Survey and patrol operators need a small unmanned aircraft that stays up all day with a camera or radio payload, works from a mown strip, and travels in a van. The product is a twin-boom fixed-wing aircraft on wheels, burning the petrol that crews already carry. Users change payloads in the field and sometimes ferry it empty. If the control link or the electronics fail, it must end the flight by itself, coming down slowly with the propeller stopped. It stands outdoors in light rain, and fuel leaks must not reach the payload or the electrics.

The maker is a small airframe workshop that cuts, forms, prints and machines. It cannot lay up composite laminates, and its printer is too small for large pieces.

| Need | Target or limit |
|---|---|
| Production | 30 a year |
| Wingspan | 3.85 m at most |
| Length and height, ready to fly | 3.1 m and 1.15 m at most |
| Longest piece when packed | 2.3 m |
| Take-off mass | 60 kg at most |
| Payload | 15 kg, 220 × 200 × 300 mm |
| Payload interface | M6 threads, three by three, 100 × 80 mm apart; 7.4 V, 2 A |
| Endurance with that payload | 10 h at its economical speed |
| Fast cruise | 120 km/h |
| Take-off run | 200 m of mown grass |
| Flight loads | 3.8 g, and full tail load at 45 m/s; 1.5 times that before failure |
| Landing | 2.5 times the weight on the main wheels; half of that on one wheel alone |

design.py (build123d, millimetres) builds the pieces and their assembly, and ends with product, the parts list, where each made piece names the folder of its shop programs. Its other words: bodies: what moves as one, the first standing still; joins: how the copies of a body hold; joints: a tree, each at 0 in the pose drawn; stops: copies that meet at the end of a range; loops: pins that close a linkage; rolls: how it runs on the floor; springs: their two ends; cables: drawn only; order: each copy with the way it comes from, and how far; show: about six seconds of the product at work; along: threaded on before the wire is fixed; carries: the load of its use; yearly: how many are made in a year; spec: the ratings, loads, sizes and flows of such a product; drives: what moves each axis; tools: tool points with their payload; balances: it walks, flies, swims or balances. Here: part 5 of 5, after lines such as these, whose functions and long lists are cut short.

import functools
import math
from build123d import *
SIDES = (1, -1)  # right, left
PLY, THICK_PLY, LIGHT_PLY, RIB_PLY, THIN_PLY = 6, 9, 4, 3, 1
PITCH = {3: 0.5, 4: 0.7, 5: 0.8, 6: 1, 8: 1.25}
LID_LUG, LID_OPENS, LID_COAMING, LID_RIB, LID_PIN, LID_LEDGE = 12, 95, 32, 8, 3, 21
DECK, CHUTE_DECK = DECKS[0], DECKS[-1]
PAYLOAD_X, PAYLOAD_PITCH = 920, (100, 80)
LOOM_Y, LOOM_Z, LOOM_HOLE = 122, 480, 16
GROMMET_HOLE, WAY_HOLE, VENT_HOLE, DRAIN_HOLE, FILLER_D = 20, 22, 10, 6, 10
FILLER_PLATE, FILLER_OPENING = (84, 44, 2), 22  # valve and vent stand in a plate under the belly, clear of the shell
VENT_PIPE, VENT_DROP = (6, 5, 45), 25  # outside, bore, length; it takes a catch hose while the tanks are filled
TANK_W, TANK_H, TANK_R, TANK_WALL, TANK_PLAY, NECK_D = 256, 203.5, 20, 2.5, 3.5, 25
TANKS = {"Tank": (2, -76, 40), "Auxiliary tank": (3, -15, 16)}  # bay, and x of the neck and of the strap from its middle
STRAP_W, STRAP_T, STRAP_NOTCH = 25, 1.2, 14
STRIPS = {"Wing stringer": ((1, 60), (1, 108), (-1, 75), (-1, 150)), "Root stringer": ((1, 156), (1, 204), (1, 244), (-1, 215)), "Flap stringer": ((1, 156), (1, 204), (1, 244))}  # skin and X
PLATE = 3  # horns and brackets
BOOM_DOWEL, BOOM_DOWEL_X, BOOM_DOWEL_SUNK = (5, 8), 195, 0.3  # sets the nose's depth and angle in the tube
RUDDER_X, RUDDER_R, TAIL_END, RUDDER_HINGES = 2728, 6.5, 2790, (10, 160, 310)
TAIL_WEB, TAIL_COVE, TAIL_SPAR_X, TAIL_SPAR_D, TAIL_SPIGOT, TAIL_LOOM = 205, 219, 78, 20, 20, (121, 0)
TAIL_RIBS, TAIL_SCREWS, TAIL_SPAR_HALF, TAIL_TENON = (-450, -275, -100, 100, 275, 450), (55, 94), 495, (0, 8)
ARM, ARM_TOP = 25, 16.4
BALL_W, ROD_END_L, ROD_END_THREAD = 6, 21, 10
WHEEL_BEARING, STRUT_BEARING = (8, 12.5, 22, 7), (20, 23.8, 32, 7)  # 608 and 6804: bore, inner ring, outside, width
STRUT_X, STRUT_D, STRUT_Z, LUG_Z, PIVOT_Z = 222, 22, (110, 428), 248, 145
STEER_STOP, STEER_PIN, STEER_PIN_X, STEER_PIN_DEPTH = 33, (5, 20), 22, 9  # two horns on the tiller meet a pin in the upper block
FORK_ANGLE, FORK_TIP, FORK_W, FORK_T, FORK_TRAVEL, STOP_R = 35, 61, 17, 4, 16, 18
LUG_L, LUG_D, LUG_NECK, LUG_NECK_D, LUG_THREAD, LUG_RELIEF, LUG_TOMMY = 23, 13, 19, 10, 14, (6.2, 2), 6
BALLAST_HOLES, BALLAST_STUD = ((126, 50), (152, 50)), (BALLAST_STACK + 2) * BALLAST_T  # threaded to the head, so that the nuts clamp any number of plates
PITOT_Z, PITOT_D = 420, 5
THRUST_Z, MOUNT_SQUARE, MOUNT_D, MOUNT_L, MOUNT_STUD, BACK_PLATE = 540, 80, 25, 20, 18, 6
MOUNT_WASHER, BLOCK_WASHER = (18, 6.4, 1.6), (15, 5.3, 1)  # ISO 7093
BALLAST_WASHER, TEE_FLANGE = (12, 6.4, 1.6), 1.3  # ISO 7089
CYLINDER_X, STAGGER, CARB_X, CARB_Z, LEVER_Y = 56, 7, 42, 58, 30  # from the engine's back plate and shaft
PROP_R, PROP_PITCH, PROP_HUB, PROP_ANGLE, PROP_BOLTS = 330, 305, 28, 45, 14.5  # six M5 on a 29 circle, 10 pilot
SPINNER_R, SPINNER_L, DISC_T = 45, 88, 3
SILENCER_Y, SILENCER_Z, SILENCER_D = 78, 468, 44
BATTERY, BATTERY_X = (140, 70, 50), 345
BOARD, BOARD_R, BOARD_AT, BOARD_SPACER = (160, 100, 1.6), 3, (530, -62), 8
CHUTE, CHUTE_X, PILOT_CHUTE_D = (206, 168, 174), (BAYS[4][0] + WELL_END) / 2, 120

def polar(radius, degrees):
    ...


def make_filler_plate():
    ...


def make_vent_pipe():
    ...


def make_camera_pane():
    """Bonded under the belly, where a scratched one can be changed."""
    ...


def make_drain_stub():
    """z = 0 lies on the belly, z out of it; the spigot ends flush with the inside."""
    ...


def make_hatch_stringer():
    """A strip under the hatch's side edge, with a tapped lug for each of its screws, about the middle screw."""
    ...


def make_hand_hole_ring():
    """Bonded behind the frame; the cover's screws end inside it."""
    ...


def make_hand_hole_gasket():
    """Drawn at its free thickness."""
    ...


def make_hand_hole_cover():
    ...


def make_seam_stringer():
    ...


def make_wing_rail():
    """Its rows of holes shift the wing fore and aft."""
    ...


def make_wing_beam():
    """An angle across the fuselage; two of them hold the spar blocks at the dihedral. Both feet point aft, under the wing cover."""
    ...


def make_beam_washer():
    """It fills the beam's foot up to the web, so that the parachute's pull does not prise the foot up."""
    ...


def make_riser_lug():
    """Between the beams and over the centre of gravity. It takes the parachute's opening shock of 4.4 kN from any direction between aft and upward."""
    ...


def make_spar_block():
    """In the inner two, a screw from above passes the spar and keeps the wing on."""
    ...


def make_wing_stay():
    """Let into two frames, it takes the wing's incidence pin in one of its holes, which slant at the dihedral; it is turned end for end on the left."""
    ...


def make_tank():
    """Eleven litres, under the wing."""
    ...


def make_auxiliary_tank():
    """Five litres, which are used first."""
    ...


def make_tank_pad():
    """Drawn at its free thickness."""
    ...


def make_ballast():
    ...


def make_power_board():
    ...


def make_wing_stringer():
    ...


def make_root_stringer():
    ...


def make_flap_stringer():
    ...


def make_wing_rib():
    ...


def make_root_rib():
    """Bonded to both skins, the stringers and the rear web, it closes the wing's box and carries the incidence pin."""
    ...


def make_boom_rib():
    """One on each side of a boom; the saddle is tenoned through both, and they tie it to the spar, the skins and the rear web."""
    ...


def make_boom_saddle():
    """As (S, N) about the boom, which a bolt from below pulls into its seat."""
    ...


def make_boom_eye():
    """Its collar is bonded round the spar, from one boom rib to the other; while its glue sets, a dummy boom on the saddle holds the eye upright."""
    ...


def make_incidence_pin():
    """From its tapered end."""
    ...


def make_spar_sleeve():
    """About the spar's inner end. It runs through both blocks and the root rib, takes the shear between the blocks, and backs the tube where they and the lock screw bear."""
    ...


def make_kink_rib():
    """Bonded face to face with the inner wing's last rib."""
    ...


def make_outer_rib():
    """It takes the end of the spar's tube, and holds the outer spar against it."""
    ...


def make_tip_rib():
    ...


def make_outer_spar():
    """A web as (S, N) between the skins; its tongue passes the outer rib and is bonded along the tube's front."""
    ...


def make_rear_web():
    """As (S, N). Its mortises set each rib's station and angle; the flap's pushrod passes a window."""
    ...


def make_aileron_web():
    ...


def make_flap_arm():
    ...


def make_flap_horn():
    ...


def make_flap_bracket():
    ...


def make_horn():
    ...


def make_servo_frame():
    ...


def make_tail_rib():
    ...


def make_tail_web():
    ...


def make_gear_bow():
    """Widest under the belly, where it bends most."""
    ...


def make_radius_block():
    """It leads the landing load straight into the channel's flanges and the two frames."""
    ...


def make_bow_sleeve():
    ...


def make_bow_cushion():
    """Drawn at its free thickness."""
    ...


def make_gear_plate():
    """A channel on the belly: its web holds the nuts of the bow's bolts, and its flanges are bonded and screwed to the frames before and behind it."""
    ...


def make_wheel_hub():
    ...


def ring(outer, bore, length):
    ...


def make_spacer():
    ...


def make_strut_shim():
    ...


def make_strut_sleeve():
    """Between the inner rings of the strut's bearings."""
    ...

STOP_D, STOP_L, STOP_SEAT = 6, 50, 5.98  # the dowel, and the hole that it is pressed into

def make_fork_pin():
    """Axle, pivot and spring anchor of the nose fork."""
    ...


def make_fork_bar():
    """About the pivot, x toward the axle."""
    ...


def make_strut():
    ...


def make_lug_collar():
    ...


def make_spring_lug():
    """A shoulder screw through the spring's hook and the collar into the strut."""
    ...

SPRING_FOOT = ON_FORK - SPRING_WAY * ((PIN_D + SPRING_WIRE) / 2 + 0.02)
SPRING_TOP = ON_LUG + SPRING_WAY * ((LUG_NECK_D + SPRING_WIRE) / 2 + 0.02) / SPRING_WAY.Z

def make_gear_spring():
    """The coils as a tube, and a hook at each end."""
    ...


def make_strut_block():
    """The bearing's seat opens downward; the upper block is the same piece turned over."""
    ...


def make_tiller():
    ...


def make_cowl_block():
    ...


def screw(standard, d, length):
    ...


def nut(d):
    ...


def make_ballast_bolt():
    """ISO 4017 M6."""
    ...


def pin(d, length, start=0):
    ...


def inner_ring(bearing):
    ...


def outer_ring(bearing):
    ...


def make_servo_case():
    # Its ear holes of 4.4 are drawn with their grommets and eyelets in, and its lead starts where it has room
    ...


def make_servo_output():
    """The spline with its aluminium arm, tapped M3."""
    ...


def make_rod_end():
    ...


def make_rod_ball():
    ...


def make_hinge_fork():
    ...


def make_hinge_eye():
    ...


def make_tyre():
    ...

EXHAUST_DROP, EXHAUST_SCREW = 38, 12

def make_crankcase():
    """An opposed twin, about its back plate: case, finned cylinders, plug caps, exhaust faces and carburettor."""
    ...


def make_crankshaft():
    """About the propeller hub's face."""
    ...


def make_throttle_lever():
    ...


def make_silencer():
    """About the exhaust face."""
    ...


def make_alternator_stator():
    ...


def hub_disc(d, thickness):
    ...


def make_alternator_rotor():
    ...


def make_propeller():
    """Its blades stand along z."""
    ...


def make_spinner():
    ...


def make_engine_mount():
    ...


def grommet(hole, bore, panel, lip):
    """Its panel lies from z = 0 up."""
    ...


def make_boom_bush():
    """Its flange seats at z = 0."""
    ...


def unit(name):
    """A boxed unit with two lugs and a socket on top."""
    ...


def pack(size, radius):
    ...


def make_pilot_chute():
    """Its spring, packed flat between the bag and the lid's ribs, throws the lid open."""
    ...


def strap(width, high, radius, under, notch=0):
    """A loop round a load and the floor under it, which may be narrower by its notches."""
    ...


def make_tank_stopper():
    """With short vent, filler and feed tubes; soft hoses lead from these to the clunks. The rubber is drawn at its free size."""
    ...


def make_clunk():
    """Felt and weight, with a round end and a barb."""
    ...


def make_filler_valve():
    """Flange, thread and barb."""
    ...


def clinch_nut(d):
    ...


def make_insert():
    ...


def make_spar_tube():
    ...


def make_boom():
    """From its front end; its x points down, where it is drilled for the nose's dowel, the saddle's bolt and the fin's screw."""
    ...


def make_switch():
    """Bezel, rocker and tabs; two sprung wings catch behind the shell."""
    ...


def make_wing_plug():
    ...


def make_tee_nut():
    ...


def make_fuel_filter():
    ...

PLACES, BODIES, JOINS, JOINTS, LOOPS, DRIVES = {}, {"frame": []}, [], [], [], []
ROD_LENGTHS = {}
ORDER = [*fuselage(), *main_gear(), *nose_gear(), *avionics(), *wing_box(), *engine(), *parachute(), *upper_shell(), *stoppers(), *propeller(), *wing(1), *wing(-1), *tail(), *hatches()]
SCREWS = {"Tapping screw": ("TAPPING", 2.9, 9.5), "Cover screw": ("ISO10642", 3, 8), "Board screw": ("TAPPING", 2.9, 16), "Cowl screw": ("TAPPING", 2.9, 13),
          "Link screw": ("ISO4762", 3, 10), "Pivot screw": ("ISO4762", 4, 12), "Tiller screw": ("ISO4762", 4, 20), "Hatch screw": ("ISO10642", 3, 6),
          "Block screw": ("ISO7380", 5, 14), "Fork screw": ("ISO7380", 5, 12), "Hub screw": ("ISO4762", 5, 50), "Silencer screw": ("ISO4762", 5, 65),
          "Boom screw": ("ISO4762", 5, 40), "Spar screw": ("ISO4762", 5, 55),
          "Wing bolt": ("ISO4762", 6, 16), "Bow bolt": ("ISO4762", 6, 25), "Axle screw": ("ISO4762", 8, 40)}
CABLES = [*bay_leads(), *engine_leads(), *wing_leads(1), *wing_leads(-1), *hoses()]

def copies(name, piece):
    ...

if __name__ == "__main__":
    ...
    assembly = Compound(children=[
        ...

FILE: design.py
        *copies("Hand hole ring", make_hand_hole_ring()),  # Hand hole ring
        *copies("Hand hole gasket", make_hand_hole_gasket()),  # Hand hole gasket
        *copies("Hand hole cover", make_hand_hole_cover()),  # Hand hole cover
        *copies("Wing rib", make_wing_rib()),  # Wing rib
        *copies("Root rib", make_root_rib()),  # Root rib
        *copies("Outer rib", make_outer_rib()),  # Outer rib
        *copies("Kink rib", make_kink_rib()),  # Kink rib
        *copies("Tip rib", make_tip_rib()),  # Tip rib
        *copies("Wing stringer", make_wing_stringer()),  # Wing stringer
        *copies("Root stringer", make_root_stringer()),  # Root stringer
        *copies("Flap stringer", make_flap_stringer()),  # Flap stringer
        *copies("Spar sleeve", make_spar_sleeve()),  # Spar sleeve
        *copies("Outer spar", make_outer_spar()),  # Outer spar
        *copies("Rear web", make_rear_web()),  # Rear web
        *copies("Aileron web", make_aileron_web()),  # Aileron web
        *copies("Servo frame", make_servo_frame()),  # Servo frame
        *copies("Tail rib", make_tail_rib()),  # Tail rib
        *copies("Tail web", make_tail_web()),  # Tail web
        *copies("Seam stringer", make_seam_stringer()),  # Seam stringer
        *copies("Cowl block", make_cowl_block()),  # Cowl block
        *copies("Hatch stringer", make_hatch_stringer()),  # Hatch stringer
        *copies("Wing rail", make_wing_rail()),  # Wing rail
        *copies("Wing beam", make_wing_beam()),  # Wing beam
        *copies("Spar block", make_spar_block()),  # Spar block
        *copies("Wing stay", make_wing_stay()),  # Wing stay
        *copies("Riser lug", make_riser_lug()),  # Riser lug
        *copies("Beam washer", make_beam_washer()),  # Beam washer
        *copies("Incidence pin", make_incidence_pin()),  # Incidence pin
        *copies("Boom saddle", make_boom_saddle()),  # Boom saddle
        *copies("Boom eye", make_boom_eye()),  # Boom eye
        *copies("Gear plate", make_gear_plate()),  # Gear plate
        *copies("Flap arm", make_flap_arm()),  # Flap arm
        *copies("Flap horn", make_flap_horn()),  # Flap horn
        *copies("Flap bracket", make_flap_bracket()),  # Flap bracket
        *copies("Horn", make_horn()),  # Horn
        *copies("Strut block", make_strut_block()),  # Strut block
        *copies("Tiller", make_tiller()),  # Tiller
        *copies("Wheel hub", make_wheel_hub()),  # Wheel hub
        *copies("Spacer", make_spacer()),  # Spacer
        *copies("Strut shim", make_strut_shim()),  # Strut shim
        *copies("Strut sleeve", make_strut_sleeve()),  # Strut sleeve
        *copies("Boom rib", make_boom_rib()),  # Boom rib
        *copies("Gear bow", make_gear_bow()),  # Gear bow
        *copies("Radius block", make_radius_block()),  # Radius block
        *copies("Bow sleeve", make_bow_sleeve()),  # Bow sleeve
        *copies("Bow cushion", make_bow_cushion()),  # Bow cushion
        *copies("Strut", make_strut()),  # Strut
        *copies("Fork bar", make_fork_bar()),  # Fork bar
        *copies("Lug collar", make_lug_collar()),  # Lug collar
        *copies("Spring lug", make_spring_lug()),  # Spring lug
        *copies("Fork pin", make_fork_pin()),  # Fork pin
        *copies("Gear spring", make_gear_spring()),  # Gear spring
        *copies("Ballast", make_ballast()),  # Ballast
        *copies("Tank", make_tank()),  # Tank
        *copies("Auxiliary tank", make_auxiliary_tank()),  # Auxiliary tank
        *copies("Tank pad", make_tank_pad()),  # Tank pad
        *copies("Filler plate", make_filler_plate()),  # Filler plate
        *copies("Vent pipe", make_vent_pipe()),  # Vent pipe
        *copies("Drain stub", make_drain_stub()),  # Drain stub
        *copies("Camera pane", make_camera_pane()),  # Camera pane
        *copies("Power board", make_power_board()),  # Power board
        *copies("Spar tube", make_spar_tube()),  # Spar tube
        *copies("Boom", make_boom()),  # Boom
        *copies("Tail spar", ring(TAIL_SPAR_D, TAIL_SPAR_D - 2, 2 * TAIL_SPAR_HALF)),  # Tail spar
        *copies("Servo case", make_servo_case()),  # Servo case
        *copies("Servo output", make_servo_output()),  # Servo output
        *copies("Rod end", make_rod_end()),  # Rod end
        *copies("Hinge fork", make_hinge_fork()),  # Hinge fork
        *copies("Hinge eye", make_hinge_eye()),  # Hinge eye
        *copies("Tyre", make_tyre()),  # Tyre
        *copies("Crankcase", make_crankcase()),  # Crankcase
        *copies("Crankshaft", make_crankshaft()),  # Crankshaft
        *copies("Throttle lever", make_throttle_lever()),  # Throttle lever
        *copies("Silencer", make_silencer()),  # Silencer
        *copies("Alternator stator", make_alternator_stator()),  # Alternator stator
        *copies("Alternator rotor", make_alternator_rotor()),  # Alternator rotor
        *copies("Propeller", make_propeller()),  # Propeller
        *copies("Spinner", make_spinner()),  # Spinner
        *copies("Engine mount", make_engine_mount()),  # Engine mount
        *copies("Tank stopper", make_tank_stopper()),  # Tank stopper
        *copies("Switch", make_switch()),  # Switch
        *copies("Wing plug", make_wing_plug()),  # Wing plug
        *copies("Tee nut", make_tee_nut()),  # Tee nut
        *copies("Fuel filter", make_fuel_filter()),  # Fuel filter
        *copies("Filler valve", make_filler_valve()),  # Filler valve
        *copies("Clunk", make_clunk()),  # Clunk
        *copies("Insert", make_insert()),  # Insert
        *copies("Bow nut", clinch_nut(6)),  # Bow nut
        *copies("Flange nut", clinch_nut(5)),  # Flange nut
        *copies("Filler nut", nut(FILLER_D)),  # Filler nut
        *copies("Ballast nut", nut(6)),  # Ballast nut
        *copies("Ballast washer", ring(*BALLAST_WASHER)),  # Ballast washer
        *copies("Steering pin", pin(*STEER_PIN)),  # Steering pin
        *copies("Boom dowel", pin(*BOOM_DOWEL)),  # Boom dowel
        *copies("Bulkhead grommet", grommet(WAY_HOLE, LOOM_HOLE, LIGHT_PLY, 1.2)),  # Bulkhead grommet
        *copies("Rod end ball", make_rod_ball()),  # Rod end ball
        *copies("Spinner plate", hub_disc(2 * SPINNER_R, DISC_T)),  # Spinner plate
        *copies("Propeller washer", hub_disc(46, 4)),  # Propeller washer
        *copies("Wheel bearing outer", outer_ring(WHEEL_BEARING)),  # Wheel bearing outer
        *copies("Wheel bearing inner", inner_ring(WHEEL_BEARING)),  # Wheel bearing inner
        *copies("Strut bearing outer", outer_ring(STRUT_BEARING)),  # Strut bearing outer
        *copies("Strut bearing inner", inner_ring(STRUT_BEARING)),  # Strut bearing inner
        *copies("Battery", pack(BATTERY, 4)),  # Battery
        *copies("Parachute", pack(CHUTE, 30)),  # Parachute
        *copies("Pilot chute", make_pilot_chute()),  # Pilot chute
        *copies("Lead grommet", grommet(GROMMET_HOLE, 6, THICK_PLY, 2)),  # Lead grommet
        *copies("Filter grommet", grommet(GROMMET_HOLE, 13, THICK_PLY, 2)),  # Filter grommet
        *copies("Vent grommet", grommet(VENT_HOLE, VENT_PIPE[0] - 0.3, FILLER_PLATE[2], 1.5)),  # Vent grommet
        *copies("Boom bush", make_boom_bush()),  # Boom bush
        *copies("Battery strap", strap(*BATTERY[1:], 4, PLY)),  # Battery strap
        *copies("Tank strap", strap(TANK_W, TANK_H, TANK_R, LIGHT_PLY, STRAP_NOTCH)),  # Tank strap
        *copies("Pitot tube", ring(PITOT_D, 2, 80)),  # Pitot tube
        *copies("Board spacer", ring(7, 3.2, BOARD_SPACER)),  # Board spacer
        *copies("Mount nut", nut(6)),  # Mount nut
        *copies("Pivot nut", nut(4)),  # Pivot nut
        *copies("Rod nut", nut(3)),  # Rod nut
        *copies("Mount washer", ring(*MOUNT_WASHER)),  # Mount washer
        *copies("Block washer", ring(*BLOCK_WASHER)),  # Block washer
        *copies("Stop pin", pin(STOP_D, STOP_L)),  # Stop pin
        *copies("Lid pin", pin(LID_PIN, 20)),  # Lid pin
        *copies("Autopilot", unit("Autopilot")),  # Autopilot
        *copies("Telemetry radio", unit("Telemetry radio")),  # Telemetry radio
        *copies("Receiver", unit("Receiver")),  # Receiver
        *copies("Backup battery", unit("Backup battery")),  # Backup battery
        *copies("Air data sensor", unit("Air data sensor")),  # Air data sensor
        *copies("Satellite receiver", unit("Satellite receiver")),  # Satellite receiver
        *copies("Ignition box", unit("Ignition box")),  # Ignition box
        *copies("Charge regulator", unit("Charge regulator")),  # Charge regulator
        *copies("Flap rod", pin(3, ROD_LENGTHS["Flap"], -ROD_LENGTHS["Flap"])),  # Flap rod
        *copies("Aileron rod", pin(3, ROD_LENGTHS["Aileron"], -ROD_LENGTHS["Aileron"])),  # Aileron rod
        *copies("Elevator rod", pin(3, ROD_LENGTHS["Elevator"], -ROD_LENGTHS["Elevator"])),  # Elevator rod
        *copies("Rudder rod", pin(3, ROD_LENGTHS["Rudder"], -ROD_LENGTHS["Rudder"])),  # Rudder rod
        *copies("Steering rod", pin(3, ROD_LENGTHS["Steering"], -ROD_LENGTHS["Steering"])),  # Steering rod
        *copies("Throttle rod", pin(3, ROD_LENGTHS["Throttle"], -ROD_LENGTHS["Throttle"])),  # Throttle rod
        *copies("Tapping screw", screw(*SCREWS["Tapping screw"])),  # Tapping screw
        *copies("Board screw", screw(*SCREWS["Board screw"])),  # Board screw
        *copies("Cowl screw", screw(*SCREWS["Cowl screw"])),  # Cowl screw
        *copies("Link screw", screw(*SCREWS["Link screw"])),  # Link screw
        *copies("Pivot screw", screw(*SCREWS["Pivot screw"])),  # Pivot screw
        *copies("Boom screw", screw(*SCREWS["Boom screw"])),  # Boom screw
        *copies("Tiller screw", screw(*SCREWS["Tiller screw"])),  # Tiller screw
        *copies("Spar screw", screw(*SCREWS["Spar screw"])),  # Spar screw
        *copies("Hatch screw", screw(*SCREWS["Hatch screw"])),  # Hatch screw
        *copies("Block screw", screw(*SCREWS["Block screw"])),  # Block screw
        *copies("Fork screw", screw(*SCREWS["Fork screw"])),  # Fork screw
        *copies("Hub screw", screw(*SCREWS["Hub screw"])),  # Hub screw
        *copies("Silencer screw", screw(*SCREWS["Silencer screw"])),  # Silencer screw
        *copies("Cover screw", screw(*SCREWS["Cover screw"])),  # Cover screw
        *copies("Ballast bolt", make_ballast_bolt()),  # Ballast bolt
        *copies("Wing bolt", screw(*SCREWS["Wing bolt"])),  # Wing bolt
        *copies("Bow bolt", screw(*SCREWS["Bow bolt"])),  # Bow bolt
        *copies("Axle screw", screw(*SCREWS["Axle screw"])),  # Axle screw
    ])

GREY, CARBON, ANODISED, EPOXY = "#c4c6d2 paint", "#232220 plastic", "anodised aluminium", "#c9a45c paint"  # the last is a petrol-proof two-part epoxy
ALLOY, HARD_ALLOY = "aluminium 6061-T6", "aluminium 7075-T6"
ENGINE = "petrol aero motor, two-stroke opposed twin 120 cc, 9 kW, with carburettor and Hall sensor"
SERVO_NAME = "brushless servo with arm, standard 40 x 20 case, steel gears 300:1, 7.4 V, 5 N m"
ROD_END = "steel ball link for M3 pushrods, bore 3"
HINGE_POINT = "hinge point 4.5 x 54, glass-filled nylon with steel pin"
ALTERNATOR = "crankshaft alternator, permanent magnet, three-phase 150 W"


def made(names, material, finish, **more):
    return {name: {"folder": name.lower().replace(" ", "_"), "material": material, "finish": finish, **more} for name in names}


def bought(name, material, finish, grams, *threads, **more):
    return {"bought": name, "material": material, "finish": finish, "grams": grams, **({"threads": list(threads)} if threads else {}), **more}


def thread(d, start, end, male=False, pitch=None):
    return {"male": male, "d": d, "pitch": pitch or PITCH[d], "from": list(start), "to": list(end)}


product = {
    "name": "Twin-boom pusher UAV, 3.85 m span",
    "yearly": 30,
    "pieces": {
        **made(["Upper shell", "Main hatch"], "ABS", GREY),
        **made(["Lower shell"], "ABS", GREY, inside=EPOXY),
        **made([f"{side} {face} {piece}" for side in ("Right", "Left") for face in ("upper", "lower") for piece in ("skin", "tip skin")] + ["Tail upper skin", "Tail lower skin"], "plywood", GREY),
        **made(["Wing nose", "Tail nose"], "spruce", GREY),
        **made(["Nose hatch", "Wing cover", "Parachute lid", "Right wing tip", "Left wing tip", "Boom fairing", "Right fin", "Left fin", "Servo panel",
                "Right middle nose", "Right tip nose", "Left middle nose", "Left tip nose"], "PA12", GREY),
        **made(["Upper cowl", "Lower cowl"], "PA12", GREY, inside="black paint"),
        **made(["Nose sill", "Hatch sill", "Cover sill", "Lid sill", "Duct", "Latch bracket", "Pitot holder"], "PA12", "#38383c plastic"),
        **made(["Flap", "Right aileron", "Left aileron", "Elevator", "Right rudder", "Left rudder"], "cedar", GREY),
        **made(["Nose frame", "Bay frame", "Hatch hoop", "Nose tray", "Equipment tray", "Payload floor", "Wing rib", "Root rib", "Boom rib", "Kink rib", "Outer rib", "Tip rib",
                "Outer spar", "Rear web", "Aileron web", "Servo frame", "Tail rib", "Tail web"], "plywood", "plywood"),
        **made(["Wing frame", "Gear frame", "Chute frame", "Tail frame", "Tank floor", "Auxiliary floor", "Parachute floor", "Parachute well", "Throttle plate", "Rail web",
                "Throttle shelf", "Well cleat", "Hand hole ring", "Hand hole cover"], "plywood", EPOXY),
        **made(["Flap cover", "Elevator cover"], "plywood", GREY),
        **made(["Cowl block"], "beech", EPOXY),
        **made(["Seam stringer"], "spruce", EPOXY),
        **made(STRIPS, "spruce", "spruce"),
        **made(["Hatch stringer", "Wing beam", "Spar block", "Wing stay", "Flap arm", "Flap horn", "Flap bracket", "Horn", "Strut block", "Tiller",
                "Wheel hub", "Strut shim", "Strut sleeve", "Lug collar", "Boom saddle", "Boom eye", "Boom nose", "Boom plug", "Radius block", "Filler plate", "Vent pipe", "Drain stub"], ALLOY, ANODISED),
        **made(["Gear plate"], "aluminium 5052-H32", ANODISED),
        **made(["Wing rail", "Riser lug", "Beam washer", "Spar sleeve", "Incidence pin", "Fork bar", "Spacer"], HARD_ALLOY, ANODISED),
        **made(["Strut"], HARD_ALLOY, ANODISED, threads=[thread(8, (-STRUT_D / 2, 0, LUG_Z), (STRUT_D / 2, 0, LUG_Z))]),
        **made(["Gear bow"], HARD_ALLOY, "#2a2826 paint"),
        **made(["Fork pin", "Bow sleeve"], "alloy steel 42CrMo4", "zinc steel"),
        **made(["Bow cushion"], "rubber NBR", "black rubber"),
        **made(["Tank pad", "Hand hole gasket"], "foam", "black rubber"),  # closed-cell nitrile
        **made(["Spring lug"], "alloy steel 42CrMo4", "zinc steel", threads=[thread(8, (0, 0, -LUG_RELIEF[1]), (0, 0, -LUG_THREAD), True)]),
        **made(["Gear spring"], "spring steel", "zinc steel"),
        **made(["Ballast"], "mild steel S235", "zinc steel"),
        **made(TANKS, "HDPE", "#ece8d8 plastic"),
        **made(["Power board"], "FR4", "green plastic"),
        "Spar tube": bought("roll-wrapped carbon fibre tube 44 x 40, 0/90 plies, 1590 long, cross-drilled", "carbon fibre", CARBON, 652),
        "Boom": bought("roll-wrapped carbon fibre tube 45 x 42, 1195 long, cross-drilled", "carbon fibre", CARBON, 380),
        "Tail spar": bought("roll-wrapped carbon fibre tube 20 x 18, 990 long", "carbon fibre", CARBON, 92),
        "Servo case": bought(SERVO_NAME, "aluminium", "black plastic", 74),
        "Servo output": bought(SERVO_NAME, "aluminium", "#b3261e paint", 6, thread(3, (ARM, 0, ARM_TOP), (ARM, 0, ARM_TOP - PLATE))),
        "Rod end": bought(ROD_END, "zinc steel", "zinc steel", 4.5, thread(3, (ROD_END_L, 0, 0), (ROD_END_L - ROD_END_THREAD, 0, 0))),
        "Rod end ball": bought(ROD_END, "bearing steel", "chrome", 1.5),
        "Hinge fork": bought(HINGE_POINT, "PA6-GF30", "white plastic", 0.8),
        "Hinge eye": bought(HINGE_POINT, "PA6-GF30", "white plastic", 0.6),
        "Tyre": bought("semi-pneumatic tyre 148 x 34 for a 92 rim, 50 kg", "rubber", "black rubber", 190),
        "Crankcase": bought(ENGINE, "aluminium", "aluminium", 1750, *(thread(5, (x, s * SILENCER_Y, -EXHAUST_DROP), (x, s * SILENCER_Y, 12 - EXHAUST_DROP))
                                                                      for s in SIDES for x in (CYLINDER_X - s * STAGGER + way * EXHAUST_SCREW for way in SIDES))),
        "Crankshaft": bought(ENGINE, "steel", "steel", 620, thread(5, (46, 0, 0), (30, 0, 0)), *(thread(5, (0, *polar(PROP_BOLTS, 60 * k + 30)), (-12.7, *polar(PROP_BOLTS, 60 * k + 30))) for k in range(6))),
        "Throttle lever": bought(ENGINE, "brass", "brass", 14, thread(3, (0, LEVER_Y + PLATE / 2, ARM), (0, LEVER_Y - PLATE / 2, ARM))),
        "Silencer": bought("silencer for a 120 cc twin, welded aluminium", "aluminium", "aluminium", 140),
        "Alternator stator": bought(ALTERNATOR, "steel", "copper", 150),
        "Alternator rotor": bought(ALTERNATOR, "steel", "blackened steel", 210),
        "Propeller": bought("two-blade carbon pusher propeller 26 x 12", "carbon fibre", CARBON, 230),
        "Propeller washer": bought("six-hole propeller washer 46 x 4", "aluminium", "aluminium", 16),
        "Spinner": bought("polished aluminium spinner cone 90 mm, cut for two blades", "aluminium", "chrome", 75),
        "Spinner plate": bought("back plate for a 90 mm spinner", "aluminium", "chrome", 48),
        "Engine mount": bought("rubber buffer mount 25 x 20 M6, two studs 18 mm", "steel", "black rubber", 32, thread(6, (0, 0, 0), (0, 0, -MOUNT_STUD), True), thread(6, (0, 0, MOUNT_L), (0, 0, MOUNT_L + MOUNT_STUD), True)),
        "Tank stopper": bought("petrol tank stopper for a 25 hole, with vent, filler and feed tubes", "rubber FKM", "black rubber", 22),
        "Clunk": bought("felt clunk 12 x 20 for petrol tanks", "brass", "brass", 12),
        "Camera pane": bought("clear polycarbonate pane 100 x 80 x 2, corners rounded to 30, cut to size", "plastic", "clear", 17),
        "Filler valve": bought("self-closing fuel filler coupling for panels, M10 x 0.75, for 5 mm hose", "aluminium", "aluminium", 8, thread(FILLER_D, (0, 0, 0), (0, 0, 12), True, 0.75)),
        "Bulkhead grommet": bought("split rubber grommet for a 22 mm hole, 22 x 16, 4 mm panel", "rubber NBR", "black rubber", 2.5, flexible=True),
        "Lead grommet": bought("split silicone grommet for a 20 mm hole, 20 x 6, 9 mm panel", "silicone", "black rubber", 5, flexible=True),
        "Filter grommet": bought("rubber grommet for a 20 mm hole, 20 x 13, 9 mm panel", "rubber NBR", "black rubber", 3.5, flexible=True),
        "Vent grommet": bought("rubber grommet for a 10 mm hole, 10 x 6, 2 mm panel", "rubber NBR", "black rubber", 0.5, flexible=True),
        "Boom bush": bought("flanged nylon cable bush 12 x 10 x 6, flange 15", "PA6", "black plastic", 0.4),
        "Fuel filter": bought("in-line petrol filter 14 x 48 for 3 mm hose", "aluminium", "#2456a8 paint", 12),
        "Tank strap": bought("webbing strap 25 mm with hook-and-loop closure, 1 m", "fabric", "black fabric", 25, flexible=True),
        "Battery strap": bought("webbing strap 25 mm with hook-and-loop closure, 0.3 m", "fabric", "black fabric", 8, flexible=True),
        "Parachute": bought("rescue parachute for 60 kg in its bag, with slider and 8 mm aramid riser of 25 kN", "fabric", "#e06a14 fabric", 1900),
        "Pilot chute": bought("spring-loaded pilot chute, 120 across, 25 N when packed", "fabric", "white fabric", 100),
        "Battery": bought("lithium-ion battery pack 2S5P 7.4 V 20 Ah 60 A, with protection board and thermistor", "plastic", "#1f4fa0 plastic", 780),
        "Backup battery": bought("parachute backup battery 7.4 V 2 Ah, with protection board and thermistor", "plastic", "#1f4fa0 plastic", 105),
        "Autopilot": bought("autopilot with damped gyros, compass and barometer, 14 servo outputs, 5 V 2.5 W", "plastic", "#e2761b plastic", 75),
        "Telemetry radio": bought("telemetry radio 900 MHz with dipole, 5 V 3 W", "aluminium", "black paint", 45),
        "Receiver": bought("manual control receiver 2.4 GHz, 5 V 0.3 W", "plastic", "black plastic", 15),
        "Air data sensor": bought("differential pressure airspeed sensor, 5 V 0.1 W", "plastic", "black plastic", 12),
        "Satellite receiver": bought("satellite receiver with patch antenna, 5 V 0.5 W", "plastic", "black plastic", 35),
        "Ignition box": bought("twin-cylinder electronic ignition, 7.4 V 6 W", "aluminium", "aluminium", 170),
        "Charge regulator": bought("three-phase rectifier and charge regulator, 8.4 V 150 W", "aluminium", "black paint", 110),
        "Switch": bought("lit round rocker switch, hole 23, 12 V lamp, 20 A 12 V", "PA6", "black plastic", 9),
        "Wing plug": bought("keyed in-line plug and socket 20 mm, twelve poles of 5 A", "PA6", "black plastic", 28),
        "Pitot tube": bought("pitot tube 5 x 80", "aluminium", "aluminium", 5),
        "Tee nut": bought("tee nut M6 x 9, steel", "mild steel", "zinc steel", 3.8, thread(6, (0, 0, -7.7), (0, 0, TEE_FLANGE))),
        "Board spacer": bought("nylon spacer 7 x 3.2 x 8", "PA6", "white plastic", 0.3),
        **{f"{use} bearing {part}": {"bought": f"BEARING {size}"} for use, size in (("Wheel", 608), ("Strut", 6804)) for part in ("inner", "outer")},
        **{name: {"bought": f"{standard} {'M' * standard.startswith('ISO')}{d}x{length}"} for name, (standard, d, length) in SCREWS.items()},
        **{kind + " rod": {"bought": f"ROD M3x{length}"} for kind, length in ROD_LENGTHS.items()},
        "Mount nut": {"bought": "ISO7040 M6"}, "Pivot nut": {"bought": "ISO10511 M4"}, "Rod nut": {"bought": "ISO4032 M3"}, "Lid pin": {"bought": "ISO2338 3x20"},
        "Bow nut": {"bought": "CLINCH M6"}, "Flange nut": {"bought": "CLINCH M5"}, "Filler nut": {"bought": "ISO4035 M10x0.75"},
        "Ballast bolt": {"bought": f"ISO4017 M6x{BALLAST_STUD}"}, "Ballast nut": {"bought": "ISO7040 M6"}, "Ballast washer": {"bought": "ISO7089 M6"},
        "Insert": {"bought": "INSERT M3x4"}, "Steering pin": {"bought": "ISO2338 5x20"}, "Boom dowel": {"bought": "ISO2338 5x8"},
        "Mount washer": bought("large washer ISO7093 M6, 18 x 1.6, zinc steel", "mild steel", "zinc steel", 2.8),
        "Block washer": bought("large washer ISO7093 M5, 15 x 1, zinc steel", "mild steel", "zinc steel", 1.2),
        "Stop pin": bought("hardened dowel pin 6 m6 x 50, steel, ISO 8734", "hardened steel, 60 HRC", "steel", 11),
    },
    "bodies": BODIES,
    "joins": JOINS,
    "joints": JOINTS,
    "loops": LOOPS,
    "drives": DRIVES,
    "stops": [{"joint": joint, "at": at, "between": pair} for joint, ends, pair in (("nose suspension", (0, FORK_TRAVEL), ["Stop pin-1", "Strut-1"]), ("steering", (-STEER_STOP, STEER_STOP), ["Tiller-1", "Steering pin-1"]),
                                                                                    ("parachute lid", (0, LID_OPENS), ["Parachute lid-1", "Lid sill-1"])) for at in ends],
    "springs": [{"copy": "Gear spring-1", "from": ["strut", list(SPRING_TOP)], "to": ["fork", list(SPRING_FOOT)]}],
    "rolls": {"along": [-1, 0, 0], "wheels": [["right wheel", "Tyre-1"], ["left wheel", "Tyre-2"], ["nose wheel", "Tyre-3"]]},
    "balances": True,  # it flies
    "tools": [{"on": "Payload floor-1", "at": [PAYLOAD_X, 0, DECK + 80], "payload_kg": 15}],
    "carries": [{"on": ["Payload floor-1"], "newtons": 150}],
    # The batteries and the charge regulator have a wire for each pole; every other lead has both poles, and a servo's also its signal. Leads end in keyed plugs, which are not drawn
    # Battery, 7.4 V 60 A with its own protection; in flight the alternator (150 W, 20 A) charges it through the regulator, wires of 4 mm2 and a 30 A fuse.
    # Bus, 7.4 V 55 A at most: behind the board's transistors, which the master switch holds on; off, it cuts battery and alternator from every drive and the ignition.
    #   Ten servos, each with its own driver and position sensor, 1 A working and 5 A at stall, each on its own 5 A fuse and its own pair of contacts, signals from the autopilot:
    #   steering, throttle and latch by their own leads; flaps, ailerons, rudders and elevator by the two wing looms, the wing plugs and the booms. No two sockets are alike.
    #   Payload, 2 A, on its own fuse.
    # Backup, 7.4 V: its own switch and fuse; the bus keeps it charged, and the autopilot reads both voltages. Through an ideal diode it feeds the avionics and the latch if the bus fails.
    # Avionics, 5 V 3 A: the board's step-down converter; autopilot, and through it radio, receiver, air data sensor and satellite receiver.
    # Ignition, 7.4 V 0.8 A: a fuse, the outside switch and a transistor that the autopilot holds on lie in series; opening either stops the engine.
    #   The watchdog shorts that transistor's gate, whatever the autopilot's pin does.
    #   The Hall sensor and both spark plugs hang on the ignition box.
    # Parachute latch: only the watchdog, which has its own regulator, drives it. When the autopilot commands a release, or its pulses stop while it is armed, the watchdog
    #   first cuts the ignition and takes the throttle's line over to shut it, waits 2 s for the propeller to stop, and only then opens the latch.
    "cables": CABLES,
    "order": ORDER,

    "show": [{"move": {"left aileron": 20, "right aileron": -20, "left rudder": 25, "right rudder": 25, "steering": -30, "elevator": 25, "propeller": 360}, "seconds": 1.2},
             {"move": {"left aileron": -20, "right aileron": 20, "left rudder": -25, "right rudder": -25, "steering": 30, "elevator": -25, "propeller": 1080}, "seconds": 1.5},
             {"move": {"left aileron": 0, "right aileron": 0, "left rudder": 0, "right rudder": 0, "steering": 0, "elevator": 0, "left flap": 30, "right flap": 30, "throttle": 35, "propeller": 2160}, "seconds": 1.3},
             {"move": {"roll": 900, "elevator": -15, "propeller": 5040}, "seconds": 2}],
    "spec": {"size": [TAIL_END, 3850, 1000], "grams": 32000, "volts": 7.4},
}
